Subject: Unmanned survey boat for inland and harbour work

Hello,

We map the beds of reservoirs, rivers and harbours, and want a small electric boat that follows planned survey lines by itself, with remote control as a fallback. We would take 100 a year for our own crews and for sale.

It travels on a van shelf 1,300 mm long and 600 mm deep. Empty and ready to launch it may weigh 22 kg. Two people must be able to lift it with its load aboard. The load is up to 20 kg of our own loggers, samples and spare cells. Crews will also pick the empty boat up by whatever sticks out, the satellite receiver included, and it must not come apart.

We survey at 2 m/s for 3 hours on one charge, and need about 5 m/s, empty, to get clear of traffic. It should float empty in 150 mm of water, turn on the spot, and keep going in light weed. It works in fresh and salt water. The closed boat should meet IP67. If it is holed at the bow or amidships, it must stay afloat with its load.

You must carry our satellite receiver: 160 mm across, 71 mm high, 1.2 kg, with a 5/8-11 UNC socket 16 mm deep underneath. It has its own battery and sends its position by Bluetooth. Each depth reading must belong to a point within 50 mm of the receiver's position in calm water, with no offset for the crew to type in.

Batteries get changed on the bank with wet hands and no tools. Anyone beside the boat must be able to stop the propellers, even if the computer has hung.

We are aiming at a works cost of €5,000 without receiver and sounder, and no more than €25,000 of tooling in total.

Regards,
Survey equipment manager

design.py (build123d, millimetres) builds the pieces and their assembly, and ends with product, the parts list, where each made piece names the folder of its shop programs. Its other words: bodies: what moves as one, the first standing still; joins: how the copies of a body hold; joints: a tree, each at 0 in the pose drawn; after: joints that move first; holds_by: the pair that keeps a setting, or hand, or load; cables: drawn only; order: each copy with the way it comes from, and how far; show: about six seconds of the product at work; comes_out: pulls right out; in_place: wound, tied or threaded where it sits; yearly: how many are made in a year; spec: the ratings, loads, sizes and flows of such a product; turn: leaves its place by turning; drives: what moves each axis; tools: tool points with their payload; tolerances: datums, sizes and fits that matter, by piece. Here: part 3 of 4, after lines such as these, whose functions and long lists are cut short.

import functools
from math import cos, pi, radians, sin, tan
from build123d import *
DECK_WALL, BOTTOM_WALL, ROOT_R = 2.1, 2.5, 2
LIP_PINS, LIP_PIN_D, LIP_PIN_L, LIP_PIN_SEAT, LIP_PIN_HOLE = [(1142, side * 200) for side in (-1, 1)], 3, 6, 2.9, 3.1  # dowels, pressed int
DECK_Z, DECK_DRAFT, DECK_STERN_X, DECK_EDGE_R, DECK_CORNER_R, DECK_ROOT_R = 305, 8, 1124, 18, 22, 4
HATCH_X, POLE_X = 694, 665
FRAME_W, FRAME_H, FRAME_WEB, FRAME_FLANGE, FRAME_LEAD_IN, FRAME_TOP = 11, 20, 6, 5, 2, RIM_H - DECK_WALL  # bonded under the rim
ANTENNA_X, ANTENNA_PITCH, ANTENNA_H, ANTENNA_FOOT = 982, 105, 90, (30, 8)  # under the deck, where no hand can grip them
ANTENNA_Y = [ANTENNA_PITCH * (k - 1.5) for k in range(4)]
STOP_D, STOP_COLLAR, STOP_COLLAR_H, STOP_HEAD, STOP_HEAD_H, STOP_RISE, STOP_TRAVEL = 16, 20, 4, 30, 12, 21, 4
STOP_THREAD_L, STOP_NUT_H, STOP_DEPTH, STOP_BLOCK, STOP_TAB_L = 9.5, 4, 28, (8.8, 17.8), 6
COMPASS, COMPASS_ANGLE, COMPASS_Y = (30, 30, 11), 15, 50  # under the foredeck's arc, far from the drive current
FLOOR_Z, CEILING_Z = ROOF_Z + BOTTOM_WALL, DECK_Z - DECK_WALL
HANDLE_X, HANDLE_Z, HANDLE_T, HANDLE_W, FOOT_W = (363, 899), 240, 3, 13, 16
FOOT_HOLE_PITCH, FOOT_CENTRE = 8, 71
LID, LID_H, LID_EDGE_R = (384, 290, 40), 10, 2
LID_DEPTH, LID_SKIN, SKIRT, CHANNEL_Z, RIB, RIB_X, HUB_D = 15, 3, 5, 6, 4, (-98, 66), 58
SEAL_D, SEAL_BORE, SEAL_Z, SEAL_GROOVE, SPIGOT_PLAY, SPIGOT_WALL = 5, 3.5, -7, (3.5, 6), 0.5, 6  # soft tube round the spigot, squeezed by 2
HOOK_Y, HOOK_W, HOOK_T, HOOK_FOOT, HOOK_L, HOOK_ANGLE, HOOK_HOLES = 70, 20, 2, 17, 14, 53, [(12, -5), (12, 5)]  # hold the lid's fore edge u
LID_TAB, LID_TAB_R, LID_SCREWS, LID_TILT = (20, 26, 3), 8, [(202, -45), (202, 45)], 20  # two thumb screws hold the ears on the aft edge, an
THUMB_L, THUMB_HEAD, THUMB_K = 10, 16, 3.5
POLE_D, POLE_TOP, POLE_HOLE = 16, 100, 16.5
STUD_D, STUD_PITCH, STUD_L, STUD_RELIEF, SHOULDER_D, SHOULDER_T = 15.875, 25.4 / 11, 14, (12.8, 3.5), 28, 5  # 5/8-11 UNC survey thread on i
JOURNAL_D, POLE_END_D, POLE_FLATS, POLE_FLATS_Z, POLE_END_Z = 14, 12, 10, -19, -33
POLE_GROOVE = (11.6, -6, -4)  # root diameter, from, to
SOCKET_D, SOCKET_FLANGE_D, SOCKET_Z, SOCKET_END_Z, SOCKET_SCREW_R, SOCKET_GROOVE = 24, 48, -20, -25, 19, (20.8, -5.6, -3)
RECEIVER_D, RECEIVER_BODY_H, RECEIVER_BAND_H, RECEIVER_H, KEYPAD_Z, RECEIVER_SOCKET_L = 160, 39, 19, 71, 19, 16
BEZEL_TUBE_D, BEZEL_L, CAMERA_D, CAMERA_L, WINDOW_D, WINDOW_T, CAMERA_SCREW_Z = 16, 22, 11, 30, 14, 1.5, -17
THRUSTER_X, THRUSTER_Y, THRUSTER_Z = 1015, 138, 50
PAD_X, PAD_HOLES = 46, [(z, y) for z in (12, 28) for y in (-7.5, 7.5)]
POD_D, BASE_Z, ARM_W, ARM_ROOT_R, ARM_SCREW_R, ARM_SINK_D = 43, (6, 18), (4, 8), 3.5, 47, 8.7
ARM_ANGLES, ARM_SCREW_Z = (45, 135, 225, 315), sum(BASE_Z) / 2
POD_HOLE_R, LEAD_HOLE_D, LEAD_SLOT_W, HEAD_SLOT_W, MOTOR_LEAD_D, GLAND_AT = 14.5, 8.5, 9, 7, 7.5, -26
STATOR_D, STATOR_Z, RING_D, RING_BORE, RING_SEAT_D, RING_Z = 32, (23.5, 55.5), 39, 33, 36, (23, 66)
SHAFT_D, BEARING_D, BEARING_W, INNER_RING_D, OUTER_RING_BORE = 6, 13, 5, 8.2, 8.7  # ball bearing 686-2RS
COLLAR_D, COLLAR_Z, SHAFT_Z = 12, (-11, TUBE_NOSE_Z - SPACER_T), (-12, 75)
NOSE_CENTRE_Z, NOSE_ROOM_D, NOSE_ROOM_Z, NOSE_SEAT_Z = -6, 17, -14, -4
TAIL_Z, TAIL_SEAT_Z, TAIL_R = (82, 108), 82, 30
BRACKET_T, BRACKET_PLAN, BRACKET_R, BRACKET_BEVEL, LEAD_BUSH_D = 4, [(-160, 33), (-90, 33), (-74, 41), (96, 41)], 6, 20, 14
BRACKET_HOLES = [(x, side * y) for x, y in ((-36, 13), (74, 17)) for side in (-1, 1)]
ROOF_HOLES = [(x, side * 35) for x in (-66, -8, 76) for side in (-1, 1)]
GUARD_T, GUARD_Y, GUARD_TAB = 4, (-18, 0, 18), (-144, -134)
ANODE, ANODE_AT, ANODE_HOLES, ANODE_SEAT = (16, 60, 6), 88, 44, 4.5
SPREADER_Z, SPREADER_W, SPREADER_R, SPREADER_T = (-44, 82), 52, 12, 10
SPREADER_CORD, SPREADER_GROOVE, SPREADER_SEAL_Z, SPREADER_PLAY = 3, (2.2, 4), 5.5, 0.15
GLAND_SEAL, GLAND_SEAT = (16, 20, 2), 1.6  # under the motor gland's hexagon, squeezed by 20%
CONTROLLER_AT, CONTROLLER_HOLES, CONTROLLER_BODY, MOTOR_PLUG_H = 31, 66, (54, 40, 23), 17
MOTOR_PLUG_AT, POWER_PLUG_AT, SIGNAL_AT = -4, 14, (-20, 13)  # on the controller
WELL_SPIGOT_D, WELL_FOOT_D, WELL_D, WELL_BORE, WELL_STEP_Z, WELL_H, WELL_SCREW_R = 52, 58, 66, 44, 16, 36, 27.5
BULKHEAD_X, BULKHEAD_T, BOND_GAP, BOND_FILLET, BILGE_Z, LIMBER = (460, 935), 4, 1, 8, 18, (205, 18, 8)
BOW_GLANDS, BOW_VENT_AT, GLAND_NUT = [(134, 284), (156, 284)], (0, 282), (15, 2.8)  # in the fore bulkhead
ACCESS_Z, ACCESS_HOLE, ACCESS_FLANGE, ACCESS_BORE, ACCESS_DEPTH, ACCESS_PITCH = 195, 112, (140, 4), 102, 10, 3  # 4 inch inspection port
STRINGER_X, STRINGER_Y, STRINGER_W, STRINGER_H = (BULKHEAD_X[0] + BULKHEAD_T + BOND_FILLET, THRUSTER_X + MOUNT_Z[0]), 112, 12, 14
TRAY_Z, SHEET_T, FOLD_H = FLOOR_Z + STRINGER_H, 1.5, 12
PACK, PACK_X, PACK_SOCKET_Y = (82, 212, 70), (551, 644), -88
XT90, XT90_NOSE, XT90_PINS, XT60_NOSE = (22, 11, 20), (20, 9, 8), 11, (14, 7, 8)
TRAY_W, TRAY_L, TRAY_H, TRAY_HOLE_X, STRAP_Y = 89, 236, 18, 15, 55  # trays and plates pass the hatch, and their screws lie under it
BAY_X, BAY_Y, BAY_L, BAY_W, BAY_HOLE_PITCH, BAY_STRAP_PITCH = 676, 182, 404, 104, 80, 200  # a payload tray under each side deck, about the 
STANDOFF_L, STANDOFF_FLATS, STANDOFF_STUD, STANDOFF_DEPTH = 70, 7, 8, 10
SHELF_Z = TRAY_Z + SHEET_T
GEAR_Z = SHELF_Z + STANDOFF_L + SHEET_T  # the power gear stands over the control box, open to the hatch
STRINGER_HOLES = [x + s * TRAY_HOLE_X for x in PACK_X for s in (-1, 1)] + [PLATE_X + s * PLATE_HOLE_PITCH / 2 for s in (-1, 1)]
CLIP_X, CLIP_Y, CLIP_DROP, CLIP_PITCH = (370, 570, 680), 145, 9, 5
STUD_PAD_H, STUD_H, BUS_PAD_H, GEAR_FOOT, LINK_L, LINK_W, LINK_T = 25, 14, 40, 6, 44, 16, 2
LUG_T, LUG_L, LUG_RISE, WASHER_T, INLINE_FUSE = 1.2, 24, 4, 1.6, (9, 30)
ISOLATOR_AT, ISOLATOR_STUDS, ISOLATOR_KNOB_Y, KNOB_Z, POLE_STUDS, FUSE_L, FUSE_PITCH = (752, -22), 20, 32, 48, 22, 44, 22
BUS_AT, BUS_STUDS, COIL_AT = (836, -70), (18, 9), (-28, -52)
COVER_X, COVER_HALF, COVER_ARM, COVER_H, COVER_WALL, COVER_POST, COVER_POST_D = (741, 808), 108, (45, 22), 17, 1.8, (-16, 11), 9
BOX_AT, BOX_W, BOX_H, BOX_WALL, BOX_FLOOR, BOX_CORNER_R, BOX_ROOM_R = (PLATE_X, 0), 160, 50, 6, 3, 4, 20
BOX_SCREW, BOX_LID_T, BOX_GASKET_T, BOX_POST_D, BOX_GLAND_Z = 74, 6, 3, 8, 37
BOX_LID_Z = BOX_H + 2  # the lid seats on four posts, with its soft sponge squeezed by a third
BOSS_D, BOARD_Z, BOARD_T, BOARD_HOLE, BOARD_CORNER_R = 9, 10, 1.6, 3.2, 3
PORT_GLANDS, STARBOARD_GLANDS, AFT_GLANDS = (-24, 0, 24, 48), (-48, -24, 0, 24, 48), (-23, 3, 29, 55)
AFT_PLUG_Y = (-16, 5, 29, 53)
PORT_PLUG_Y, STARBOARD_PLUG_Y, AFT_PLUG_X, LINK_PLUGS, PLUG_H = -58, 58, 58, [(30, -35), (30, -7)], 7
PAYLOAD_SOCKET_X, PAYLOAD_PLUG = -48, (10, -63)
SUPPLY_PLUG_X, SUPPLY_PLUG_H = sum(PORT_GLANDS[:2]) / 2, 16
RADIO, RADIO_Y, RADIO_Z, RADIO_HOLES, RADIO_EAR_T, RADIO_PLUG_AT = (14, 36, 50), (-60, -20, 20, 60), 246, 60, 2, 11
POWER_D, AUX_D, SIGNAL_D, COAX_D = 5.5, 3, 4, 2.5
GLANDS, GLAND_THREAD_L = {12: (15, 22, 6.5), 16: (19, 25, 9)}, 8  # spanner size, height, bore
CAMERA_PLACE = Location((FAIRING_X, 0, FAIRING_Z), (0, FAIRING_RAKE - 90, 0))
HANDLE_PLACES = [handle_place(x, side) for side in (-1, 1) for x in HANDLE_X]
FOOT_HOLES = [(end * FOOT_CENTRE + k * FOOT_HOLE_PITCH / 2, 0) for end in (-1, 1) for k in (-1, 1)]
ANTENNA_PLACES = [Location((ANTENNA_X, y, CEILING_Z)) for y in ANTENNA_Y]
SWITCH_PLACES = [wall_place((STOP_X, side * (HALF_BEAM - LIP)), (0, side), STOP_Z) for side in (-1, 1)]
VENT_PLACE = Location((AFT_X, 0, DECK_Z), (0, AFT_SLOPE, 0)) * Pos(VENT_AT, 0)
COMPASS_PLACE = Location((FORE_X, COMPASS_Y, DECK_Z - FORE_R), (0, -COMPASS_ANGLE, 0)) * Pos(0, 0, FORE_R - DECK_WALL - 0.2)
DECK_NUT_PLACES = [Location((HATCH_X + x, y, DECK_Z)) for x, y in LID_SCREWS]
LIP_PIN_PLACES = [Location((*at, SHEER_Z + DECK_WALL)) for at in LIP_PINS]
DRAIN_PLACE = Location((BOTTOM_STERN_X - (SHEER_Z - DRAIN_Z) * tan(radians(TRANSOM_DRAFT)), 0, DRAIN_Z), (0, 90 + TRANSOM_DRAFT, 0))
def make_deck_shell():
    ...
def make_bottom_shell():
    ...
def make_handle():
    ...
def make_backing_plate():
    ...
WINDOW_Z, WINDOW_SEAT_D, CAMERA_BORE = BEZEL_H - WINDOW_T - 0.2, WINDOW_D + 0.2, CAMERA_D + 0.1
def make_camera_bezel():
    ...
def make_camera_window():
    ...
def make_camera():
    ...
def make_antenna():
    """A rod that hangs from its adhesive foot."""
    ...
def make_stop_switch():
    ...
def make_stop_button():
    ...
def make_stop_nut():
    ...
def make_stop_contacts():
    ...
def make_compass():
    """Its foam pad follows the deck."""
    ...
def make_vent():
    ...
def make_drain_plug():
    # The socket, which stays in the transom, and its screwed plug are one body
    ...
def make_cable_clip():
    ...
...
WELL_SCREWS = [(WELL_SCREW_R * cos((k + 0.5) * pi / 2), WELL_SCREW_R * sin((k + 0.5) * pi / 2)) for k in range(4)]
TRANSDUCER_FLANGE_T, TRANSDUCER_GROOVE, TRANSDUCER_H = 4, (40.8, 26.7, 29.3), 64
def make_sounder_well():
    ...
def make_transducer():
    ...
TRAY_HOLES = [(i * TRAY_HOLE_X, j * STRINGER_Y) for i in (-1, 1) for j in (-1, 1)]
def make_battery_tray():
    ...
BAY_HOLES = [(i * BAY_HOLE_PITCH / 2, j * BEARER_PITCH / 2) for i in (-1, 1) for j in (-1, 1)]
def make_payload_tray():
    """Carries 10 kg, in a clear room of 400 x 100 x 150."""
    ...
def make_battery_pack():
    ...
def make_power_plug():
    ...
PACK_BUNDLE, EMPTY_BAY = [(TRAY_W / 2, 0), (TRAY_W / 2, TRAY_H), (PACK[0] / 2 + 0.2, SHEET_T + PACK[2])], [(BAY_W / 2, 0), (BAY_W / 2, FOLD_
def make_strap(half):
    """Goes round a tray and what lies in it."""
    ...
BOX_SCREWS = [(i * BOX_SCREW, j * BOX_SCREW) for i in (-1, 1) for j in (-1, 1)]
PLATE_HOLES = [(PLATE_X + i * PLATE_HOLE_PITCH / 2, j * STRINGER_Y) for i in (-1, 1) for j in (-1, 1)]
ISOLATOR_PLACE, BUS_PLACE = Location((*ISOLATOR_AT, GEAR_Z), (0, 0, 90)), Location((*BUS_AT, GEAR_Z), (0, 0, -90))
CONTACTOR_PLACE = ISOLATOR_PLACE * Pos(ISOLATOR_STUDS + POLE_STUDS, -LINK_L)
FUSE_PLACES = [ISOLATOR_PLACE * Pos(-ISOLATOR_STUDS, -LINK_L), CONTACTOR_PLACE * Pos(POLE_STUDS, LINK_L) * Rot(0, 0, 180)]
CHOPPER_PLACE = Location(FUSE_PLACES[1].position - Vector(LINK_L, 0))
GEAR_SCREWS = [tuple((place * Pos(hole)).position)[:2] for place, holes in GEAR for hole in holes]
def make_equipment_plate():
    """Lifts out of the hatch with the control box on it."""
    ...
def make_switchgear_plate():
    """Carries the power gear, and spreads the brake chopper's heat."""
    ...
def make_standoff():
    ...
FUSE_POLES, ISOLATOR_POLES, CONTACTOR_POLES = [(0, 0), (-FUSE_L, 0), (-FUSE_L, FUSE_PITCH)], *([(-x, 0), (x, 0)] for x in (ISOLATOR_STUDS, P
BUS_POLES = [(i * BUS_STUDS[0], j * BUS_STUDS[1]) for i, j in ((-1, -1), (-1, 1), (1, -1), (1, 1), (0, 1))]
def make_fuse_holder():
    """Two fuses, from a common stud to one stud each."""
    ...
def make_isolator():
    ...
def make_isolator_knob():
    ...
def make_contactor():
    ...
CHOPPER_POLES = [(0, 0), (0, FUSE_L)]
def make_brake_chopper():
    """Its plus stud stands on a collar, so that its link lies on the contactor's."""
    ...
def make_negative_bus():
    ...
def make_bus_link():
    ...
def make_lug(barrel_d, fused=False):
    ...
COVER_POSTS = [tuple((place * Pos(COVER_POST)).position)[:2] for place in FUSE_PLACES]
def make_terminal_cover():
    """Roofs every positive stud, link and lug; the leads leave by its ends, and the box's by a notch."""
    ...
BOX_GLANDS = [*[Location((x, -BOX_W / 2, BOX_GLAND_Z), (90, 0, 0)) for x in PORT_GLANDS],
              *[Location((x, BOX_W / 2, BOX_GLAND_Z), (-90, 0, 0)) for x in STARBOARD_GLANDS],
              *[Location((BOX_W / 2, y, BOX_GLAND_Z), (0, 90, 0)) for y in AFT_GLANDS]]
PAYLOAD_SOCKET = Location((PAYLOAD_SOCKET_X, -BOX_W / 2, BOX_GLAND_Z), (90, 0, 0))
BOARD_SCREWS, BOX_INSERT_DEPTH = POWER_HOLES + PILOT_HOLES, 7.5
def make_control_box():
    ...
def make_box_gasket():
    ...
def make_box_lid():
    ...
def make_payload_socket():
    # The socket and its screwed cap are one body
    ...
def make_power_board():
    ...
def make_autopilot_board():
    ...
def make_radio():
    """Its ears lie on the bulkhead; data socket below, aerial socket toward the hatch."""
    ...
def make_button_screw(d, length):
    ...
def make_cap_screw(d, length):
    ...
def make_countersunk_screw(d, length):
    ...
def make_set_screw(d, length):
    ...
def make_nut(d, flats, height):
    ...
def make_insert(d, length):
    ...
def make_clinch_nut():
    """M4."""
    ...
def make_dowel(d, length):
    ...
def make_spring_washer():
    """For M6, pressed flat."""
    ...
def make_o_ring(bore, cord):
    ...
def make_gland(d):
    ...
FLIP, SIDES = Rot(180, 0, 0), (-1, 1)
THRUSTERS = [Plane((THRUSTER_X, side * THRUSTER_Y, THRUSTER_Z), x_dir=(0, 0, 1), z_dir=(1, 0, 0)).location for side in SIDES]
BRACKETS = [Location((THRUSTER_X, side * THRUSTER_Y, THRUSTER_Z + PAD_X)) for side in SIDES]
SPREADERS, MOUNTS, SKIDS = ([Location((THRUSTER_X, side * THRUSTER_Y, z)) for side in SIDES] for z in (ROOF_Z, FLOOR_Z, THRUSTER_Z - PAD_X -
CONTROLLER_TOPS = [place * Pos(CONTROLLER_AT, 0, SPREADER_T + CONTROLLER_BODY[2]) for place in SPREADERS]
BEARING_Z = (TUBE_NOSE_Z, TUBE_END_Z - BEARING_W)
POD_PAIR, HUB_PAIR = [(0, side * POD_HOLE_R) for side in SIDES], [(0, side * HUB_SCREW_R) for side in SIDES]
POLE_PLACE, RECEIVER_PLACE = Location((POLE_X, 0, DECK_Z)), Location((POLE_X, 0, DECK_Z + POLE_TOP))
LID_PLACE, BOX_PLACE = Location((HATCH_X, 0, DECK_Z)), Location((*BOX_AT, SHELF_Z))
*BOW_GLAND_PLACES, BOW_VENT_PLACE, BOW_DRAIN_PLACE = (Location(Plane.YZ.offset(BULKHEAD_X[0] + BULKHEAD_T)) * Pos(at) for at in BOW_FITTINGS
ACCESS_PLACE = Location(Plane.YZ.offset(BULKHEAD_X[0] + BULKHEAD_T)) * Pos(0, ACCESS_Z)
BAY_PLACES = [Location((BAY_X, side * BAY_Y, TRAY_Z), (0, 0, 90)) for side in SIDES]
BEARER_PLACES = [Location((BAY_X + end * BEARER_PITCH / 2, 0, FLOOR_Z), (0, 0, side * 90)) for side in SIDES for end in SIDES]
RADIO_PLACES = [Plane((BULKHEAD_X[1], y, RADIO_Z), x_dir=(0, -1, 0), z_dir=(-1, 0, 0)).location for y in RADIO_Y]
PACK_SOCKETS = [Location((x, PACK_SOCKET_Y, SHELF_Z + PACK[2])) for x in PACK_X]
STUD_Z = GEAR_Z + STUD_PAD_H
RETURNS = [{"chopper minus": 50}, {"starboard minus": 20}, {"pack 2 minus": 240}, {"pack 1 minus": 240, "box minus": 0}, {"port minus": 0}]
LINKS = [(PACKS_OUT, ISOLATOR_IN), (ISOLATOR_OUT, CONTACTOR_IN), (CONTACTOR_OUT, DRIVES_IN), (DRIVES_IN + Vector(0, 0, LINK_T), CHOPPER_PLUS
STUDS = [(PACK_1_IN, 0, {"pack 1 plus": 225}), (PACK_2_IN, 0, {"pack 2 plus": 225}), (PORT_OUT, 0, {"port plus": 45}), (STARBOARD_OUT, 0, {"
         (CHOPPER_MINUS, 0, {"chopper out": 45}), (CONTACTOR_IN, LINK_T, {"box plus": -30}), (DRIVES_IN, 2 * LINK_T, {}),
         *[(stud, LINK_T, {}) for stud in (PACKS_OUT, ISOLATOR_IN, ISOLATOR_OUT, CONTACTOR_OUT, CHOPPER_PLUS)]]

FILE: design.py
TERMINALS = [((BUS_PLACE * Pos(*pole, BUS_PAD_H)).position, 0, lugs) for pole, lugs in zip(BUS_POLES, RETURNS)]
LUGS = {name: Location(stud + Vector(0, 0, under + k * LUG_T), (0, 0, angle)) for stud, under, lugs in STUDS + TERMINALS for k, (name, angle) in enumerate(lugs.items())}
POWER_LEADS = [name for name in LUGS if not name.startswith("box")]

if __name__ == "__main__":
    handle, backing, antenna, clip = make_handle(), make_backing_plate(), make_antenna(), make_cable_clip()
    hook, thumb_screw, deck_nut = make_lid_hook(), make_thumb_screw(), make_deck_nut()
    flap, stringer, tray, fuse_holder, dowel = make_receiver_flap(), make_stringer(), make_battery_tray(), make_fuse_holder(), make_dowel(LIP_PIN_D, LIP_PIN_L)
    duct, base, tube, stator, ring = make_duct(), make_thruster_base(), make_bearing_tube(), make_stator(), make_magnet_ring()
    inner_ring, outer_ring, spacer = make_inner_ring(), make_outer_ring(), make_spacer()
    shaft, collar, hub, nose, tail = make_shaft(), make_collar(), make_rotor_hub(), make_nose_cone(), make_tail_cone()
    bracket, lead_bush, guard, skid, anode = make_bracket(), make_lead_bush(), make_guard_blade(), make_skid(), make_anode()
    mount, spreader, spreader_seal = make_thruster_mount(), make_heat_spreader(), make_spreader_seal()
    controller, motor_plug, radio, link = make_speed_controller(), make_motor_plug(), make_radio(), make_bus_link()
    lug, washer, clinch_nut, standoff, gland_seal = make_lug(7.6), make_spring_washer(), make_clinch_nut(), make_standoff(), make_gland_seal()
    bearer, payload_tray, payload_strap = make_bearer(), make_payload_tray(), make_strap(EMPTY_BAY)
    pack, power_plug, strap, small_gland, large_gland = make_battery_pack(), make_power_plug(), make_strap(PACK_BUNDLE), make_gland(12), make_gland(16)
    button_3x6, button_3x8, button_4x10, button_4x12 = make_button_screw(3, 6), make_button_screw(3, 8), make_button_screw(4, 10), make_button_screw(4, 12)
    cap_3x12, cap_3x20, cap_3x25, cap_4x10, cap_6x10 = make_cap_screw(3, 12), make_cap_screw(3, 20), make_cap_screw(3, 25), make_cap_screw(4, 10), make_cap_screw(6, 10)
    sunk_3x12, sunk_4x10, grub_4x4 = make_countersunk_screw(3, 12), make_countersunk_screw(4, 10), make_set_screw(4, 4)
    nut_6, nut_12 = make_nut(6, 10, 5.2), make_nut(12, 18, 6)
    vent, drain_plug, gland_nut = make_vent(), make_drain_plug(), make_nut(12, *GLAND_NUT)
    stop_switch, stop_button, stop_nut, stop_contacts = make_stop_switch(), make_stop_button(), make_stop_nut(), make_stop_contacts()
    short_insert, insert_3, insert_4 = make_insert(3, 4), make_insert(3, 6), make_insert(4, 8)
    assembly = Compound(children=[
        Location() * make_bottom_shell(),  # Bottom shell-1
        Location() * make_deck_shell(),  # Deck shell-1
        *[place * FLIP * dowel for place in LIP_PIN_PLACES],  # Lip dowel
        Location(Plane.YZ.offset(BULKHEAD_X[0])) * make_fore_bulkhead(),  # Fore bulkhead-1
        ACCESS_PLACE * make_access_frame(),  # Inspection port-1
        ACCESS_PLACE * make_access_lid(),  # Inspection lid-1
        Location(Plane.YZ.offset(BULKHEAD_X[1])) * make_aft_bulkhead(),  # Aft bulkhead-1
        *[Location((0, side * STRINGER_Y, FLOOR_Z)) * stringer for side in SIDES],  # Stringer
        *[Location((x, side * STRINGER_Y, TRAY_Z)) * insert_4 for side in SIDES for x in STRINGER_HOLES],  # Stringer insert
        Location() * make_port_foam(),  # Port foam-1
        Location() * make_starboard_foam(),  # Starboard foam-1
        *[place * bearer for place in BEARER_PLACES],  # Bearer
        *[place * Pos(x, 0, STRINGER_H) * insert_4 for place in BEARER_PLACES for x in BEARER_HOLES],  # Bearer insert
        *[place * payload_tray for place in BAY_PLACES],  # Payload tray
        *[place * Pos(*at, SHEET_T) * button_4x10 for place in BAY_PLACES for at in BAY_HOLES],  # Payload tray screw
        *[place * Pos(0, end * BAY_STRAP_PITCH / 2) * payload_strap for place in BAY_PLACES for end in SIDES],  # Payload strap
        *[place * drain_plug for place in (DRAIN_PLACE, BOW_DRAIN_PLACE)],  # Drain plug
        *[place * Pos(0, 0, -wall) * FLIP * nut_12 for place, wall in ((DRAIN_PLACE, BOTTOM_WALL), (BOW_DRAIN_PLACE, BULKHEAD_T))],  # Drain nut
        *[place * small_gland for place in BOW_GLAND_PLACES],  # Bulkhead gland
        *[place * Pos(0, 0, -BULKHEAD_T) * FLIP * gland_nut for place in BOW_GLAND_PLACES],  # Gland nut
        *[place * handle for place in HANDLE_PLACES],  # Handle
        *[place * Pos(end * FOOT_CENTRE, 0, -DECK_WALL) * backing for place in HANDLE_PLACES for end in SIDES],  # Backing plate
        *[place * Pos(*hole, HANDLE_T) * button_4x10 for place in HANDLE_PLACES for hole in FOOT_HOLES],  # Handle screw
        *[place * antenna for place in ANTENNA_PLACES],  # Antenna
        CAMERA_PLACE * make_camera_bezel(),  # Camera bezel-1
        CAMERA_PLACE * Pos(0, 0, WINDOW_Z) * make_camera_window(),  # Camera window-1
        CAMERA_PLACE * Pos(0, 0, WINDOW_Z - 0.5) * make_camera(),  # Camera-1
        CAMERA_PLACE * Location((-CAMERA_D / 2 - 2, 0, CAMERA_SCREW_Z), (0, -90, 0)) * make_set_screw(2, 2),  # Camera screw-1
        *[place * stop_switch for place in SWITCH_PLACES],  # Stop switch
        *[place * stop_button for place in SWITCH_PLACES],  # Stop button
        *[place * Pos(0, 0, -DECK_WALL) * stop_nut for place in SWITCH_PLACES],  # Stop switch nut
        *[place * stop_contacts for place in SWITCH_PLACES],  # Stop contacts
        *[place * vent for place in (VENT_PLACE, BOW_VENT_PLACE)],  # Vent
        *[place * Pos(0, 0, -wall) * FLIP * nut_12 for place, wall in ((VENT_PLACE, DECK_WALL), (BOW_VENT_PLACE, BULKHEAD_T))],  # Vent nut
        *[Location((x, CLIP_Y, CEILING_Z)) * clip for x in CLIP_X],  # Cable clip
        COMPASS_PLACE * make_compass(),  # Compass-1
        *[place * deck_nut for place in DECK_NUT_PLACES],  # Deck nut
        Location((HATCH_X, 0, DECK_Z + FRAME_TOP)) * make_hatch_frame(),  # Hatch frame-1
        LID_PLACE * make_hatch_lid(),  # Hatch lid-1
        LID_PLACE * Pos(0, 0, SEAL_Z) * make_hatch_gasket(),  # Hatch gasket-1
        *[LID_PLACE * Pos(*at, -LID_DEPTH) * FLIP * insert_3 for at in LID_INSERTS],  # Lid insert
        *[LID_PLACE * Pos(HOOK_X, side * HOOK_Y, -LID_DEPTH) * hook for side in SIDES],  # Lid hook
        *[LID_PLACE * Pos(*at, -LID_DEPTH - HOOK_T) * FLIP * button_3x8 for at in HOOK_SCREWS],  # Hook screw

        *[place * Pos(0, 0, LID_TAB[2]) * thumb_screw for place in DECK_NUT_PLACES],  # Thumb screw
        POLE_PLACE * make_pole_socket(),  # Pole socket-1
        POLE_PLACE * Pos(0, 0, sum(SOCKET_GROOVE[1:]) / 2) * make_o_ring(20, 2),  # Socket O-ring-1
        *[POLE_PLACE * Pos(*at, SOCKET_Z) * FLIP * cap_3x12 for at in SOCKET_SCREWS],  # Socket screw
        POLE_PLACE * make_pole(),  # Pole-1
        POLE_PLACE * Pos(0, 0, sum(POLE_GROOVE[1:]) / 2) * make_o_ring(11, 1.5),  # Pole O-ring-1
        POLE_PLACE * Pos(0, 0, SOCKET_END_Z) * FLIP * nut_12,  # Pole nut-1
        RECEIVER_PLACE * make_receiver_body(),  # Receiver body-1
        RECEIVER_PLACE * make_receiver_band(),  # Receiver band-1
        RECEIVER_PLACE * make_receiver_cap(),  # Receiver cap-1
        RECEIVER_PLACE * make_receiver_keypad(),  # Receiver keypad-1
        RECEIVER_PLACE * make_receiver_button(),  # Receiver key-1
        *[RECEIVER_PLACE * Rot(0, 0, angle) * flap for angle in FLAP_ANGLES],  # Receiver flap
        *[place * duct for place in THRUSTERS],  # Duct
        *[place * base for place in THRUSTERS],  # Thruster base
        *[place * arm_end(angle, ARM_SCREW_R) * sunk_3x12 for place in THRUSTERS for angle in ARM_ANGLES],  # Arm screw
        *[place * tube for place in THRUSTERS],  # Bearing tube
        *[place * Pos(0, 0, z) * outer_ring for place in THRUSTERS for z in BEARING_Z],  # Bearing outer ring
        *[place * Pos(0, 0, z) * inner_ring for place in THRUSTERS for z in BEARING_Z],  # Bearing inner ring
        *[place * Pos(0, 0, COLLAR_Z[1]) * spacer for place in THRUSTERS],  # Bearing spacer
        *[place * stator for place in THRUSTERS],  # Stator
        *[place * ring for place in THRUSTERS],  # Magnet ring
        *[place * hub for place in THRUSTERS],  # Rotor hub
        *[place * shaft for place in THRUSTERS],  # Shaft
        *[place * collar for place in THRUSTERS],  # Collar
        *[place * Location((SHAFT_GROOVE[0] / 2 + 4, 0, COLLAR_SCREW_Z), (0, 90, 0)) * grub_4x4 for place in THRUSTERS],  # Collar screw
        THRUSTERS[0] * make_port_propeller(),  # Port propeller-1
        THRUSTERS[1] * make_starboard_propeller(),  # Starboard propeller-1
        *[place * nose for place in THRUSTERS],  # Nose cone
        *[place * Pos(*at, NOSE_SEAT_Z) * FLIP * cap_3x20 for place in THRUSTERS for at in POD_PAIR],  # Nose screw
        *[place * tail for place in THRUSTERS],  # Tail cone
        *[place * Pos(*at, TAIL_SEAT_Z) * cap_3x20 for place in THRUSTERS for at in HUB_PAIR],  # Tail screw
        *[place * bracket for place in BRACKETS],  # Bracket
        *[place * Pos(*at, BRACKET_T - 0.1) * sunk_4x10 for place in BRACKETS for at in PAD_HOLES],  # Pad screw
        *[place * Pos(GLAND_AT, 0) * lead_bush for place in BRACKETS],  # Cable grommet
        *[place * Location((0, y, -PAD_X), (90, 0, 0)) * guard for place in BRACKETS for y in GUARD_Y],  # Guard blade
        *[place * skid for place in SKIDS],  # Skid
        *[place * Pos(*at, 0.1) * FLIP * sunk_4x10 for place in SKIDS for at in PAD_HOLES],  # Skid screw
        *[place * Pos(ANODE_AT, 0) * anode for place in BRACKETS],  # Anode
        *[place * Pos(*at, -ANODE_SEAT) * FLIP * button_3x8 for place in BRACKETS for at in ANODE_SCREWS],  # Anode screw
        *[place * mount for place in MOUNTS],  # Thruster mount
        *[place * Pos(at) * FLIP * insert_4 for place in MOUNTS for at in ROOF_HOLES],  # Mount insert
        *[place * Pos(at) * FLIP * button_4x12 for place in BRACKETS for at in ROOF_HOLES],  # Mount screw
        *[place * Pos(at) * FLIP * button_4x10 for place in BRACKETS for at in BRACKET_HOLES],  # Bracket screw
        *[place * spreader for place in SPREADERS],  # Heat spreader
        *[place * Pos(0, 0, SPREADER_SEAL_Z) * spreader_seal for place in SPREADERS],  # Spreader O-ring
        *[place * Pos(GLAND_AT, 0, SPREADER_T) * gland_seal for place in SPREADERS],  # Gland seal
        *[place * Pos(GLAND_AT, 0, SPREADER_T + GLAND_SEAT) * large_gland for place in SPREADERS],  # Motor gland
        *[place * Pos(CONTROLLER_AT, 0, SPREADER_T) * controller for place in SPREADERS],  # Speed controller
        *[place * Pos(*at, SPREADER_T + 3) * button_3x8 for place in SPREADERS for at in CONTROLLER_SCREWS],  # Controller screw
        *[place * Pos(MOTOR_PLUG_AT, 0) * motor_plug for place in CONTROLLER_TOPS],  # Motor plug
        *[place * Pos(POWER_PLUG_AT, 0) * power_plug for place in CONTROLLER_TOPS],  # Controller plug
        Location((POLE_X, 0, 0)) * make_sounder_well(),  # Sounder well-1
        *[Location((POLE_X + x, y, WELL_H)) * insert_4 for x, y in WELL_SCREWS],  # Well insert
        Location((POLE_X, 0, 0)) * make_transducer(),  # Echo sounder-1
        Location((POLE_X, 0, sum(TRANSDUCER_GROOVE[1:]) / 2)) * make_o_ring(40, 2),  # Sounder O-ring-1
        *[Location((POLE_X + x, y, WELL_H + TRANSDUCER_FLANGE_T)) * cap_4x10 for x, y in WELL_SCREWS],  # Sounder screw
        *[Location((x, 0, TRAY_Z)) * tray for x in PACK_X],  # Battery tray
        *[Location((x + dx, y, SHELF_Z)) * cap_4x10 for x in PACK_X for dx, y in TRAY_HOLES],  # Tray screw
        *[Location((x, 0, SHELF_Z)) * pack for x in PACK_X],  # Battery pack
        *[Location((x, side * STRAP_Y, TRAY_Z)) * strap for x in PACK_X for side in SIDES],  # Battery strap
        *[place * power_plug for place in PACK_SOCKETS],  # Battery plug
        Location((0, 0, TRAY_Z)) * make_equipment_plate(),  # Equipment plate-1
        *[Location((*at, SHELF_Z)) * standoff for at in PLATE_HOLES],  # Standoff
        Location((0, 0, GEAR_Z - SHEET_T)) * make_switchgear_plate(),  # Switchgear plate-1
        *[Location((*at, GEAR_Z)) * cap_4x10 for at in PLATE_HOLES],  # Plate screw
        *[Location((*at, GEAR_Z - SHEET_T)) * FLIP * clinch_nut for at in GEAR_SCREWS],  # Clinch nut
        *[place * fuse_holder for place in FUSE_PLACES],  # Fuse holder
        ISOLATOR_PLACE * make_isolator(),  # Isolator-1
        ISOLATOR_PLACE * Pos(0, ISOLATOR_KNOB_Y, KNOB_Z) * make_isolator_knob(),  # Isolator knob-1
        CONTACTOR_PLACE * make_contactor(),  # Contactor-1
        CHOPPER_PLACE * make_brake_chopper(),  # Brake chopper-1
        BUS_PLACE * make_negative_bus(),  # Negative bus-1
        *[Location((*at, GEAR_Z + GEAR_FOOT)) * cap_4x10 for at in GEAR_SCREWS],  # Switchgear screw
        *[Location((a + b) / 2, (0, 0, 90)) * link for a, b in LINKS],  # Bus link
        *[LUGS[name] * lug for name in POWER_LEADS],  # Cable lug
        LUGS["box plus"] * make_lug(5, fused=True),  # Box fuse-1
        LUGS["box minus"] * make_lug(5),  # Ring terminal-1
        *[Location(at + Vector(0, 0, under + len(lugs) * LUG_T)) * washer for at, under, lugs in STUDS + TERMINALS],  # Spring washer
        *[Location(stud + Vector(0, 0, under + len(lugs) * LUG_T + WASHER_T)) * nut_6 for stud, under, lugs in STUDS],  # Stud nut
        *[Location(at + Vector(0, 0, len(lugs) * LUG_T + WASHER_T)) * cap_6x10 for at, _, lugs in TERMINALS],  # Terminal screw
        Location((0, 0, STUD_Z)) * make_terminal_cover(),  # Terminal cover-1
        *[Location((*at, STUD_Z + COVER_H)) * cap_3x25 for at in COVER_POSTS],  # Cover screw
        BOX_PLACE * make_control_box(),  # Control box-1
        *[BOX_PLACE * Pos(*at, BOARD_Z) * insert_3 for at in BOARD_SCREWS],  # Board insert
        *[BOX_PLACE * Pos(*at, BOX_LID_Z) * insert_3 for at in BOX_SCREWS],  # Rim insert
        *[BOX_PLACE * Pos(at) * FLIP * insert_3 for at in BOX_SCREWS],  # Foot insert
        *[BOX_PLACE * Pos(*at, -SHEET_T) * FLIP * button_3x8 for at in BOX_SCREWS],  # Foot screw
        *[BOX_PLACE * place * small_gland for place in BOX_GLANDS],  # Box gland
        BOX_PLACE * PAYLOAD_SOCKET * make_payload_socket(),  # Payload socket-1
        BOX_PLACE * Pos(0, 0, BOARD_Z) * make_power_board(),  # Power board-1
        BOX_PLACE * Pos(0, 0, BOARD_Z) * make_autopilot_board(),  # Autopilot board-1
        *[BOX_PLACE * Pos(*at, BOARD_Z + BOARD_T) * button_3x8 for at in BOARD_SCREWS],  # Board screw
        BOX_PLACE * Pos(0, 0, BOX_H) * make_box_gasket(),  # Box gasket-1
        BOX_PLACE * Pos(0, 0, BOX_LID_Z) * make_box_lid(),  # Box lid-1
        *[BOX_PLACE * Pos(*at, BOX_LID_Z + BOX_LID_T) * cap_3x12 for at in BOX_SCREWS],  # Box lid screw
        RADIO_PLACES[0] * radio,  # Remote control radio-1
        RADIO_PLACES[1] * radio,  # Telemetry radio-1
        RADIO_PLACES[2] * radio,  # Mobile modem-1
        RADIO_PLACES[3] * radio,  # Video transmitter-1
        *[place * Pos(0, side * RADIO_HOLES / 2) * short_insert for place in RADIO_PLACES for side in SIDES],  # Radio insert
        *[place * Pos(0, side * RADIO_HOLES / 2, RADIO_EAR_T) * button_3x6 for place in RADIO_PLACES for side in SIDES],  # Radio screw
    ])


# ---------------------------------------------------------------- harness


def spot(place, x=0, y=0, z=0):
    return (place * Pos(x, y, z)).position


def lead(d, colour, corners):
    """A cable along straight runs, bent to 3.3 diameters at each corner."""
    corners, r = [Vector(c) for c in corners], 3.3 * d
    ways = [(b - a).normalized() for a, b in zip(corners, corners[1:])]
    points = [(corners[0], ways[0])]
    for corner, before, after in zip(corners[1:], ways, ways[1:]):
        reach = r * tan(radians(before.get_angle(after)) / 2)
        points += [(corner - before * reach, before), (corner + after * reach, after)]
    points.append((corners[-1], ways[-1]))
    points = [p for p, q in zip(points, points[1:]) if (p[0] - q[0]).length > 0.5] + points[-1:]
    return {"d": d, "finish": f"{colour} rubber", "through": [["hull", [round(v, 2) for v in at], [round(v, 3) for v in way]] for at, way in points]}


def from_lug(name, run, length=LUG_L):
    return [spot(LUGS[name], length, 0, LUG_RISE), spot(LUGS[name], length + run, 0, LUG_RISE)]


def into_box(gland, x, y, run, plug_h=PLUG_H):
    """From outside a gland to the plug on a board."""
    place = BOX_PLACE * BOX_GLANDS[gland]
    return [spot(place, z=22 + run), spot(place, z=-22), spot(BOX_PLACE, x, y, BOARD_Z + BOARD_T + plug_h)]


def into_port(k, y, x=None, plug_h=PLUG_H):
    return into_box(k, x or PORT_GLANDS[k], PORT_PLUG_Y, BOX_AT[1] - BOX_W / 2 - 22 - y, plug_h)


def into_starboard(k, y):
    return into_box(len(PORT_GLANDS) + k, STARBOARD_GLANDS[k], STARBOARD_PLUG_Y, y - BOX_AT[1] - BOX_W / 2 - 22)


def from_plug(socket, pole, y, z):
    """Up from one pole of an XT90 plug, and across."""
    start = spot(socket, pole * XT90_PINS / 2, 0, XT90[2])
    return [start, (start.X, start.Y, z), (start.X, y, z)]


def to_controller(k, pole, y, z):
    """An arch over the mount, which leaves the slack to draw the thruster out below and unplug it there."""
    arch = from_plug(CONTROLLER_TOPS[k] * Pos(POWER_PLUG_AT, 0), pole, y, ARCH_Z)[::-1]
    return [(arch[0][0], y, z), *arch]


def pulse_lead(k, y):
    start = spot(CONTROLLER_TOPS[k], *SIGNAL_AT)
    return [start, (start.X, start.Y, ARCH_Z + 12), (start.X, y, ARCH_Z + 12), (start.X, y, WIRE_Z)]


def motor_lead(k):
    y, low, end = SIDES[k] * THRUSTER_Y, THRUSTER_Z + POD_HOLE_R, spot(CONTROLLER_TOPS[k], MOTOR_PLUG_AT, 0, MOTOR_PLUG_H)
    return [(THRUSTER_X + STATOR_Z[0] - 3.5, y, low), (THRUSTER_X + GLAND_AT, y, low), (THRUSTER_X + GLAND_AT, y, end.Z + 30), end + Vector(0, 0, 30), end]


def aerial_lead(k):
    """The aerial's long pigtail: it is drawn through the bulkhead's window, and screwed to its radio under the hatch."""
    start, low, top, behind = spot(RADIO_PLACES[k], z=RADIO[0] + 6), WIRE_Z + 40, CEILING_Z - ANTENNA_FOOT[1] / 2, BULKHEAD_X[1] + 18
    return [start, start - Vector(14, 0, 0), (start.X - 14, start.Y, low), (behind, start.Y, low), (behind, ANTENNA_Y[k], top), (ANTENNA_X - ANTENNA_FOOT[0] / 2, ANTENNA_Y[k], top)]


def radio_lead(k):
    end = spot(RADIO_PLACES[k], -RADIO_PLUG_AT, -RADIO[2] / 2, RADIO[0] / 2)
    return into_box(len(BOX_GLANDS) - len(AFT_GLANDS) + k, AFT_PLUG_X, AFT_PLUG_Y[k], 10)[::-1] + [(end.X, end.Y, WIRE_Z), end]


def under_deck(k, start):
    """Through the clips and the fore bulkhead's gland, and down to the box."""
    x, y, gland = BOX_AT[0] + STARBOARD_GLANDS[k], CLIP_Y + (k - 0.5) * CLIP_PITCH, BOW_GLAND_PLACES[k]
    return [*start, (CLIP_X[0] - 30, y, CLIP_Z), (CLIP_X[0] + 20, y, CLIP_Z), spot(gland, z=-30), spot(gland, z=35), (CLIP_X[1] - 20, y, CLIP_Z),
            (x, y, CLIP_Z), (x, LANES[0], CLIP_Z - 22), *into_starboard(k, LANES[0])]


WIRE_Z, CLIP_Z, ARCH_Z, COIL = SHELF_Z + BOX_GLAND_Z, CEILING_Z - CLIP_DROP, 205, spot(CONTACTOR_PLACE, *COIL_AT, STUD_PAD_H + 12)
LANES, PLUS_Z, MINUS_Z = (121, 127), STUD_Z + LUG_RISE, GEAR_Z + BUS_PAD_H + LUG_RISE  # the lanes run between the plates and the payload trays
# Rails
#   22.2 V, 80 A at full thrust: each pack, with its protection and an ideal diode so that neither charges the other, by an XT90 plug and 6 mm2 leads to its own 50 A fuse;
#     by copper links through the isolator and the contactor to a 50 A fuse for each drive, and by 6 mm2 leads and an XT90 plug to its speed controller; back by the negative bus.
#     The diodes take nothing back, so the brake chopper, linked to the drives' side of the contactor, burns what the motors return, also when the stop opens it:
#     it holds the rail to 26.5 V, under the power board's clamp, at up to 80 A; both rotors at full speed hold 38 J. The packs are charged ashore, each by its own socket.
#   22.2 V, 2 A: from the isolator's dead side, fused there at 5 A, and from the negative bus, by 1.25 mm2 leads to J1 of the power board; 1 A of it goes by F2 and J5 to the payload's socket.
#   12 V, 1.5 A: U1 of the power board, for camera, video transmitter and echo sounder.
#   5 V, 1.5 A: U2 of the power board, for the autopilot and three radios; 3.3 V, 0.3 A, from the autopilot's own regulator.
# Loads
#   Each motor: its speed controller, by a lead of 3 x 2.5 mm2 with a Powerpole plug, 30 A a phase and 48 A at peak; no brake, and the position comes from the back EMF.
#   Speed controllers: pulses from J4 and J5 of the autopilot. Camera J2, compass J10 on I2C, echo sounder J3 on RS-232, radios J6 to J9.
#   Receiver: runs on its own battery, and sends its position to the autopilot's Bluetooth module; it has no lead.
#   Contactor coil, 0.15 A: J2 of the power board, switched by Q1. The two emergency stops on J3 lie in series with it, and so each cuts both drives;
#     J3's lead goes to the port one, and a second lead from there, spliced to J3's return, takes in the starboard one.
#     The autopilot sees a stop and drops Q1, so that releasing the button starts nothing until the boat is armed again.
# In the control box, only sockets of one pin-out share a series and pin count: a lead fits none that would harm it.
# A cable is its jacket, up to the plug; the plugs' housings go on once it has passed its gland, and the runs are tied together
CABLES = [
    lead(POWER_D, "red", from_plug(PACK_SOCKETS[0], 1, 0, MINUS_Z)[:2] + [(640, -108, PLUS_Z), (700, -LANES[0], PLUS_Z)] + from_lug("pack 1 plus", 24)[::-1]),
    lead(POWER_D, "black", from_plug(PACK_SOCKETS[0], -1, 0, MINUS_Z + 8)[:2] + [(640, -112, MINUS_Z), (700, -LANES[1], MINUS_Z)] + from_lug("pack 1 minus", 20)[::-1]),
    lead(POWER_D, "red", from_plug(PACK_SOCKETS[1], 1, 0, MINUS_Z + 2)[:2] + [(700, -100, PLUS_Z), (728, -113, PLUS_Z)] + from_lug("pack 2 plus", 14)[::-1]),
    lead(POWER_D, "black", from_plug(PACK_SOCKETS[1], -1, 0, MINUS_Z + 8)[:2] + [(700, -100, MINUS_Z), (745, -118, MINUS_Z)] + from_lug("pack 2 minus", 11)[::-1]),
    lead(POWER_D, "red", from_lug("port plus", 14) + [(820, 113, PLUS_Z), (888, 84, PLUS_Z), (888, -108, PLUS_Z), (950, -108, 190), (1000, -85, 147)] + to_controller(0, 1, -85, 147)),
    lead(POWER_D, "black", from_lug("port minus", 18) + [(905, -115, PLUS_Z), (950, -115, 190), (1000, -93, 147)] + to_controller(0, -1, -93, 147)),
    lead(POWER_D, "red", from_lug("starboard plus", 24) + [(858, LANES[0], PLUS_Z), (890, 108, 208), (950, 108, 190), (1000, 85, 147)] + to_controller(1, 1, 85, 147)),
    lead(POWER_D, "black", from_lug("starboard minus", 18) + [(884, 115, MINUS_Z), (950, 115, 190), (1000, 93, 147)] + to_controller(1, -1, 93, 147)),
    lead(POWER_D, "black", from_lug("chopper out", 34) + [(785, LANES[1], MINUS_Z), (874, LANES[1], MINUS_Z)] + from_lug("chopper minus", 49)[::-1]),
    lead(AUX_D, "black", from_lug("box minus", 11) + [(880, -88, 197), (880, -LANES[1], 197)] + into_port(0, -LANES[1], SUPPLY_PLUG_X - 2, SUPPLY_PLUG_H)),
    lead(AUX_D, "red", from_lug("box plus", 34, LUG_L + INLINE_FUSE[1]) + [(872, -46, 184), (872, -LANES[1], 184)] + into_port(1, -LANES[1], SUPPLY_PLUG_X + 2, SUPPLY_PLUG_H)),
    lead(SIGNAL_D, "grey", [COIL, (COIL.X, COIL.Y, 246), (895, COIL.Y, 246), (895, COIL.Y, 178), (895, -LANES[0], 178)] + into_port(2, -LANES[0])),
    lead(SIGNAL_D, "grey", [*[spot(SWITCH_PLACES[0], -STOP_BLOCK[0] / 2, 0, z) for z in (-STOP_DEPTH, -52)], (985, -LANES[0], 200), (960, -LANES[0], WIRE_Z)] + into_port(3, -LANES[0])),
    lead(SIGNAL_D, "grey", [spot(SWITCH_PLACES[k], way * STOP_BLOCK[0] / 2, 0, z) for k, way, z in ((0, 1, -STOP_DEPTH), (0, 1, -52), (1, -1, -52), (1, -1, -STOP_DEPTH))]),
    lead(AUX_D, "grey", [*[spot(BOX_PLACE * PAYLOAD_SOCKET, z=z) for z in (-GLAND_THREAD_L, -38)], spot(BOX_PLACE, PAYLOAD_PLUG[0], 38 - BOX_W / 2, BOX_GLAND_Z),
                         *[spot(BOX_PLACE, *PAYLOAD_PLUG, z) for z in (BOX_GLAND_Z, BOARD_Z + BOARD_T + PLUG_H)]]),
    lead(SIGNAL_D, "grey", [spot(BOX_PLACE, *LINK_PLUGS[k], z) for k, z in ((0, BOARD_Z + BOARD_T + PLUG_H), (0, BOX_GLAND_Z), (1, BOX_GLAND_Z), (1, BOARD_Z + BOARD_T + PLUG_H))]),
    *[lead(MOTOR_LEAD_D, "black", motor_lead(k)) for k in (0, 1)],
    lead(SIGNAL_D, "grey", pulse_lead(0, 50) + [(1000, 60, 135), (960, LANES[0], 135), (915, LANES[0], WIRE_Z)] + into_starboard(4, LANES[0])),
    lead(SIGNAL_D, "grey", pulse_lead(1, 190) + [(960, 190, WIRE_Z), (900, LANES[1], WIRE_Z)] + into_starboard(3, LANES[1])),
    lead(SIGNAL_D, "black", under_deck(0, [spot(CAMERA_PLACE, z=WINDOW_Z - 0.5 - CAMERA_L), spot(CAMERA_PLACE, z=-130)])),
    lead(SIGNAL_D, "black", under_deck(1, [spot(COMPASS_PLACE, COMPASS[0] / 2, 0, -6), spot(COMPASS_PLACE, COMPASS[0] / 2 + 12, 0, -6)])),
    lead(SIGNAL_D, "black", [(POLE_X + 20, 0, 54), (900, 0, 54), (900, 0, 135), (900, LANES[0], 135), (820, LANES[0], 135)] + into_starboard(2, LANES[0])),
    *[lead(SIGNAL_D, "grey", radio_lead(k)) for k in range(4)],
    *[lead(COAX_D, "brown", aerial_lead(k)) for k in range(4)],
]


# ---------------------------------------------------------------- product


def copies(name, count, first=1):
    return [f"{name}-{k}" for k in range(first, first + count)]


def made(name, material, finish, **more):
    return {name: {"folder": name.lower().replace(" ", "_"), "material": material, "finish": finish, **more}}


def unit(name, sold_as, material, finish, grams, *threads):
    return {name: {"bought": sold_as, "material": material, "finish": finish, "grams": grams, **({"threads": list(threads)} if threads else {})}}


def stock(size, *names, finish="stainless steel"):
    return {name: {"bought": size, "finish": finish, **({"material": "stainless steel 316"} if finish.endswith("steel") else {})} for name in names}


def thread(male, d, pitch, start, end):
    return {"male": male, "d": d, "pitch": pitch, "from": list(start), "to": list(end)}


def on_axis(male, d, pitch, z0, z1):
    return thread(male, d, pitch, (0, 0, z0), (0, 0, z1))


def stud_threads(poles, pad, rise=STUD_H):
    return [thread(rise > 0, 6, 1, (*pole, pad), (*pole, pad + rise)) for pole in poles]


def poured(name, grams):
    return unit(name, "two-part closed-cell polyurethane buoyancy foam, 32 kg/m3, poured in place", "foam", "light yellow plastic", grams)


def put(names, way, travel):
    return {"put": [names] if isinstance(names, str) else names, "from": [round(v, 4) for v in way], "travel": travel}


def normal(place, sign=1):
    return Plane(place).z_dir * sign


ABOVE, BELOW, AHEAD, ASTERN, PORT, STARBOARD = (0, 0, 1), (0, 0, -1), (-1, 0, 0), (1, 0, 0), (0, -1, 0), (0, 1, 0)
PROPELLERS, RADIOS = ["Port propeller-1", "Starboard propeller-1"], ["Remote control radio", "Telemetry radio", "Mobile modem", "Video transmitter"]
RECEIVER = ["Receiver body-1", "Receiver band-1", "Receiver cap-1", "Receiver keypad-1", "Receiver key-1", *copies("Receiver flap", 2)]
GNSS, STOP = "GNSS RTK receiver 160 mm, with its own battery and Bluetooth, 5/8-11 socket", "emergency stop button 16 mm, 30 mm head, twist release, 1 NC, 5 A, IP67"
MOTOR, BATTERY_SWITCH = "frameless brushless outrunner motor 3232, 350 KV, 22.2 V 850 W, potted, sensorless", "battery isolator switch 48 V 100 A, M6 studs"
BEARING = "ball bearing 686-2RS, 6 x 13 x 5, stainless, ceramic balls, radial play MC5 (0.013 to 0.020), marine grease"
ACCESS = "screw-out inspection port 4 inch, with O-ring, watertight"
THUMBS, STOPS, LUG_PATH = ["port thumb screw", "starboard thumb screw"], ["port stop", "starboard stop"], [[0, 0, 30], [-15, 0, 0], [0, 0, 70]]
THUMB_TURN, ACCESS_TURN, LID_PIVOT = 360 * 15, 360 * 5, [HATCH_X - LID[0] / 2, 0, DECK_Z]


def rotor(k):
    return [*[f"{name}-{k}" for name in ("Magnet ring", "Rotor hub", "Shaft", "Collar", "Collar screw", "Bearing spacer", "Tail cone")], PROPELLERS[k - 1],
            *copies("Tail screw", 2, 2 * k - 1), *copies("Bearing inner ring", 2, 2 * k - 1)]


def thruster_steps(k):
    """Each bearing is pressed on the shaft by its inner ring, with the hub's end on the anvil, so that no press force passes the balls.
    The aft one goes in with the rotor, which a sleeve guides through the tube; the fore one follows, until the end play is gone."""
    fore, aft = ([f"Bearing outer ring-{n}", f"Bearing inner ring-{n}"] for n in (2 * k - 1, 2 * k))
    return [
        {"group": f"guard {k}", "steps": [{"put": [f"Bracket-{k}"]}, put(copies("Guard blade", 3, 3 * k - 2), BELOW, 10), put(f"Skid-{k}", BELOW, 10), put(f"Cable grommet-{k}", BELOW, 8)]},
        {"group": f"rotor {k}", "steps": [{"put": [f"Rotor hub-{k}"]}, put(f"Shaft-{k}", AHEAD, 20), put(aft, AHEAD, 80), put(f"Magnet ring-{k}", AHEAD, 75)]},
        {"group": f"spreader {k}", "steps": [{"put": [f"Heat spreader-{k}"]}, put(f"Spreader O-ring-{k}", ABOVE, 10), put(f"Gland seal-{k}", ABOVE, 10), put(f"Motor gland-{k}", ABOVE, 12),
                                             put(f"Speed controller-{k}", ABOVE, 10), put(copies("Controller screw", 2, 2 * k - 1), ABOVE, 30)]},
        {"group": f"thruster {k}", "steps": [
            {"put": [f"Thruster base-{k}"]}, put(f"Bearing tube-{k}", ASTERN, 25), put(f"Stator-{k}", ASTERN, 45),
            put(f"@rotor {k}", ASTERN, 80), put(fore, AHEAD, 20),
            put(f"Bearing spacer-{k}", AHEAD, 15), put(f"Collar-{k}", AHEAD, 15), put(f"Collar screw-{k}", ABOVE, 10),
            put(f"Nose cone-{k}", AHEAD, 25), put(copies("Nose screw", 2, 2 * k - 1), AHEAD, 40),
            put(f"Duct-{k}", ASTERN, 85), *[put(f"Arm screw-{4 * k - 3 + n}", normal(THRUSTERS[0] * arm_end(angle, 0)), 20) for n, angle in enumerate(ARM_ANGLES)],
            put(f"@guard {k}", AHEAD, 180), put(copies("Pad screw", 4, 4 * k - 3), ABOVE, 15), put(copies("Skid screw", 4, 4 * k - 3), BELOW, 15),
            put(f"@spreader {k}", ABOVE, 15), put(copies("Bracket screw", 4, 4 * k - 3), BELOW, 15), put(f"Motor plug-{k}", ABOVE, 15),
            put(f"Anode-{k}", BELOW, 10), put(copies("Anode screw", 2, 2 * k - 1), BELOW, 15),
            put(PROPELLERS[k - 1], ASTERN, 85), put(f"Tail cone-{k}", ASTERN, 30), put(copies("Tail screw", 2, 2 * k - 1), ASTERN, 50),
            put(f"Controller plug-{k}", ABOVE, 15)]},
        put(f"@thruster {k}", BELOW, 160), put(copies("Mount screw", 6, 6 * k - 5), BELOW, 110)]


def handle_steps(k):
    out = normal(HANDLE_PLACES[k - 1])
    return [put(copies("Backing plate", 2, 2 * k - 1), -out, 20), put(f"Handle-{k}", out, 20), put(copies("Handle screw", 4, 4 * k - 3), out, 20)]


product = {
    "name": "Unmanned survey boat",
    "yearly": 100,
    "pieces": {
        **made("Bottom shell", "ASA", "#55575a plastic"),
        **made("Deck shell", "ASA", "#f4f4f4 plastic"),
        **made("Fore bulkhead", "ABS", "light grey plastic"),
        **made("Aft bulkhead", "ABS", "light grey plastic"),
        **made("Stringer", "ABS", "light grey plastic"),
        **made("Bearer", "ABS", "light grey plastic"),
        **made("Handle", "stainless steel 316", "stainless steel"),
        **made("Backing plate", "aluminium 5052-H32", "aluminium"),
        **made("Camera bezel", "aluminium 6061-T6", "black anodised"),
        **made("Hatch frame", "ABS", "light grey plastic"),
        **made("Hatch lid", "ASA", "#ffcc00 plastic"),
        **made("Lid hook", "stainless steel 316", "stainless steel"),
        **made("Deck nut", "stainless steel 316", "stainless steel"),
        **made("Pole socket", "aluminium 6061-T6", "black anodised"),
        **made("Pole", "aluminium 6061-T6", "black anodised", threads=[on_axis(True, STUD_D, STUD_PITCH, STUD_GROOVE[2], POLE_TOP + STUD_L), on_axis(True, POLE_END_D, 1, POLE_END_Z, SOCKET_END_Z + 3)]),
        **made("Duct", "aluminium 6061-T6", "black anodised"),
        **made("Thruster base", "aluminium 6061-T6", "black anodised"),
        **made("Bearing tube", "stainless steel 316", "stainless steel"),
        **made("Rotor hub", "aluminium 6061-T6", "aluminium"),
        **made("Shaft", "stainless steel 316", "stainless steel"),
        **made("Port propeller", "aluminium A356", "light grey paint"),
        **made("Starboard propeller", "aluminium A356", "light grey paint"),
        **made("Nose cone", "acetal (POM)", "black plastic"),
        **made("Tail cone", "aluminium 6061-T6", "black anodised"),
        **made("Bracket", "aluminium 5052-H32", "black anodised"),
        **made("Guard blade", "aluminium 5052-H32", "black anodised"),
        **made("Skid", "aluminium 5052-H32", "black anodised"),
        **made("Thruster mount", "ABS", "light grey plastic"),
        **made("Heat spreader", "aluminium 6061-T6", "aluminium"),
        **made("Sounder well", "PVC", "dark grey plastic"),
        **made("Battery tray", "aluminium 5052-H32", "aluminium"),
        **made("Payload tray", "aluminium 5052-H32", "aluminium"),
        **made("Equipment plate", "aluminium 5052-H32", "aluminium"),
        **made("Switchgear plate", "aluminium 5052-H32", "aluminium"),

        **made("Bus link", "copper", "tin"),
        **made("Terminal cover", "ASA", "red plastic"),
        **made("Control box", "ABS", "light grey plastic"),
        **made("Box gasket", "foam", "black rubber"),
        **made("Box lid", "acrylic", "clear"),
        **made("Power board", "FR4", "green"),
        **made("Autopilot board", "FR4", "green"),
        **poured("Port foam", 46),
        **poured("Starboard foam", 46),
        **unit("Hatch gasket", "EPDM tube 5 x 3.5, 50 Shore A, spliced to a ring of 1105", "rubber EPDM", "black rubber", 13),
        **unit("Thumb screw", "knurled thumb screw M4 x 10, low, head 16 x 3.5", "stainless steel 316", "stainless steel", 6.1, on_axis(True, 4, 0.7, 0, -THUMB_L)),
        **unit("Compass", "three-axis compass module, potted, I2C, 3.3 V 0.01 W, with foam pad", "ABS", "black plastic", 12),
        **unit("Camera window", "glass window 14 x 1.5", "glass", "clear", 0.6),
        **unit("Camera", "bullet camera 11 x 30, 12 V 1 W", "aluminium", "black paint", 12),
        **unit("Antenna", "rod antenna 90 mm for its radio's band, on an adhesive foot 30 mm, with 0.5 m lead and SMA plug", "TPE", "black plastic", 15),
        **unit("Receiver body", GNSS, "magnesium", "#f2b705 paint", 900, on_axis(False, STUD_D, STUD_PITCH, 0, RECEIVER_SOCKET_L)),
        **unit("Receiver band", GNSS, "PC", "#d4d6d8 paint", 170),
        **unit("Receiver cap", GNSS, "PC", "#1c1c1e plastic", 120),
        **unit("Receiver keypad", GNSS, "PC", "#4a4b50 plastic", 6),
        **unit("Receiver key", GNSS, "PC", "light grey plastic", 1),
        **unit("Receiver flap", GNSS, "PC", "#2a2a2c plastic", 1.5),
        **unit("Stop switch", STOP, "PA6", "black plastic", 5, on_axis(True, STOP_D, 1, -STOP_THREAD_L, -0.5)),
        **unit("Stop button", STOP, "PA6", "red plastic", 6),
        **unit("Stop switch nut", STOP, "PA6", "grey plastic", 1.5, on_axis(False, STOP_D, 1, 0, -STOP_NUT_H)),
        **unit("Stop contacts", STOP, "PA6", "grey plastic", 5),
        **unit("Vent", "membrane vent M12 x 1.5 with seal, IP68", "PA6", "black plastic", 3, on_axis(True, 12, 1.5, 0, -10)),
        **unit("Drain plug", "boat drain plug M12 x 1.5 with socket and seal", "PA6", "black plastic", 4, on_axis(True, 12, 1.5, 0, -10)),
        **unit("Inspection port", ACCESS, "ABS", "white plastic", 44, on_axis(False, ACCESS_BORE, ACCESS_PITCH, ACCESS_FLANGE[1], -ACCESS_DEPTH)),
        **unit("Inspection lid", ACCESS, "ABS", "white plastic", 54, on_axis(True, ACCESS_BORE, ACCESS_PITCH, ACCESS_FLANGE[1], -ACCESS_DEPTH)),
        **unit("Gland seal", "entry thread sealing washer for a cable gland M16, 16 x 20 x 2, EPDM", "rubber EPDM", "black rubber", 0.3),
        **unit("Gland nut", "lock nut for a cable gland, M12 x 1.5, 15 x 2.8", "brass", "nickel", 2, on_axis(False, 12, 1.5, 0, GLAND_NUT[1])),
        **unit("Cable clip", "cable clip 20 x 20 for two leads, on foam tape", "PA6", "white plastic", 1.5),
        **unit("Stator", MOTOR, "electrical steel", "dark green paint", 150),
        **unit("Magnet ring", MOTOR, "stainless steel", "nickel", 100),
        **unit("Bearing outer ring", BEARING, "stainless steel 440C", "stainless steel", 1.9),
        **unit("Bearing inner ring", BEARING, "stainless steel 440C", "stainless steel", 0.8),
        **unit("Bearing spacer", "bearing shim 6 x 8 x 1, stainless", "stainless steel 316", "stainless steel", 0.2),
        **unit("Anode", "zinc plate anode 60 x 16 x 6, two holes", "zinc", "zinc", 35),
        **unit("Spreader O-ring", "O-ring of 100 bore and 3 mm cord, EPDM, laid round the heat spreader", "rubber EPDM", "black rubber", 2.7),
        **unit("Collar", "shaft collar DIN 705 A 6, stainless", "stainless steel 316", "stainless steel", 5, thread(False, 4, 0.7, (COLLAR_D / 2, 0, COLLAR_SCREW_Z), (SHAFT_D / 2, 0, COLLAR_SCREW_Z))),
        **unit("Speed controller", "brushless speed controller 80 A, 6S, reversing, potted", "aluminium", "blue anodised", 110),
        **unit("Cable grommet", "push-in cable grommet for a 14 mm hole, bore 9", "TPE", "black rubber", 0.6),
        **unit("Motor plug", "Powerpole plug, 3 poles, 55 A, crimp contacts", "PC", "blue plastic", 9),
        **unit("Echo sounder", "echo sounder 200 kHz, 0.15 to 100 m, RS-232, 12 V 3 W", "PVC", "black plastic", 450),
        **unit("Battery pack", "lithium battery pack 22.2 V 16 Ah, cased, with protection board, balancer, thermistor, ideal-diode output and a separate XT60 charge socket, 8 A", "PC-ABS", "dark blue plastic", 2200),
        **unit("Battery plug", "XT90 plug, 2 poles, 90 A", "PA6", "yellow plastic", 10),
        **unit("Controller plug", "XT90 plug, 2 poles, 90 A", "PA6", "yellow plastic", 10),
        **unit("Battery strap", "hook-and-loop strap 25 x 400", "fabric", "black fabric", 8),
        **unit("Payload strap", "hook-and-loop strap 25 x 650", "fabric", "black fabric", 13),
        **unit("Payload socket", "circular connector M8 A, 4 pins, 30 V 3 A, panel thread M12 x 1.5, with seal and cap, IP67", "brass", "nickel", 10, on_axis(True, 12, 1.5, 0, -GLAND_THREAD_L)),
        **unit("Standoff", "male-female hexagon standoff M4 x 70 + 8, 7 across flats, aluminium", "aluminium", "aluminium", 8,
               on_axis(True, 4, 0.7, 0, -STANDOFF_STUD), on_axis(False, 4, 0.7, STANDOFF_L, STANDOFF_L - STANDOFF_DEPTH)),
        **unit("Fuse holder", "twin holder with two MIDI fuses 50 A 32 V, M6 studs", "PA6-GF30 V0", "black plastic", 85,
               *stud_threads(FUSE_POLES, STUD_PAD_H), thread(False, 3, 0.5, (*COVER_POST, STUD_PAD_H), (*COVER_POST, STUD_PAD_H - 10))),
        **unit("Box fuse", "insulated in-line fuse 5 A 32 V on a ring terminal M6", "PA6", "black plastic", 5),
        **unit("Isolator", BATTERY_SWITCH, "PA6-GF30 V0", "black plastic", 130, *stud_threads(ISOLATOR_POLES, STUD_PAD_H)),
        **unit("Isolator knob", BATTERY_SWITCH, "PA6", "red plastic", 10),
        **unit("Contactor", "sealed DC contactor 100 A, coil 24 V 3.5 W, M6 studs", "PA6-GF30 V0", "dark grey plastic", 190, *stud_threads(CONTACTOR_POLES, STUD_PAD_H)),
        **unit("Brake chopper", "brake chopper for a 24 V rail, clamps at 26.5 V, 80 A peak, with resistor 0.33 ohm (500 J a pulse), fuse and thermal cut-out, potted, M6 studs",
               "aluminium", "black anodised", 120, *stud_threads(CHOPPER_POLES[:1], STUD_PAD_H + LINK_T, STUD_H - LINK_T), *stud_threads(CHOPPER_POLES[1:], STUD_PAD_H)),
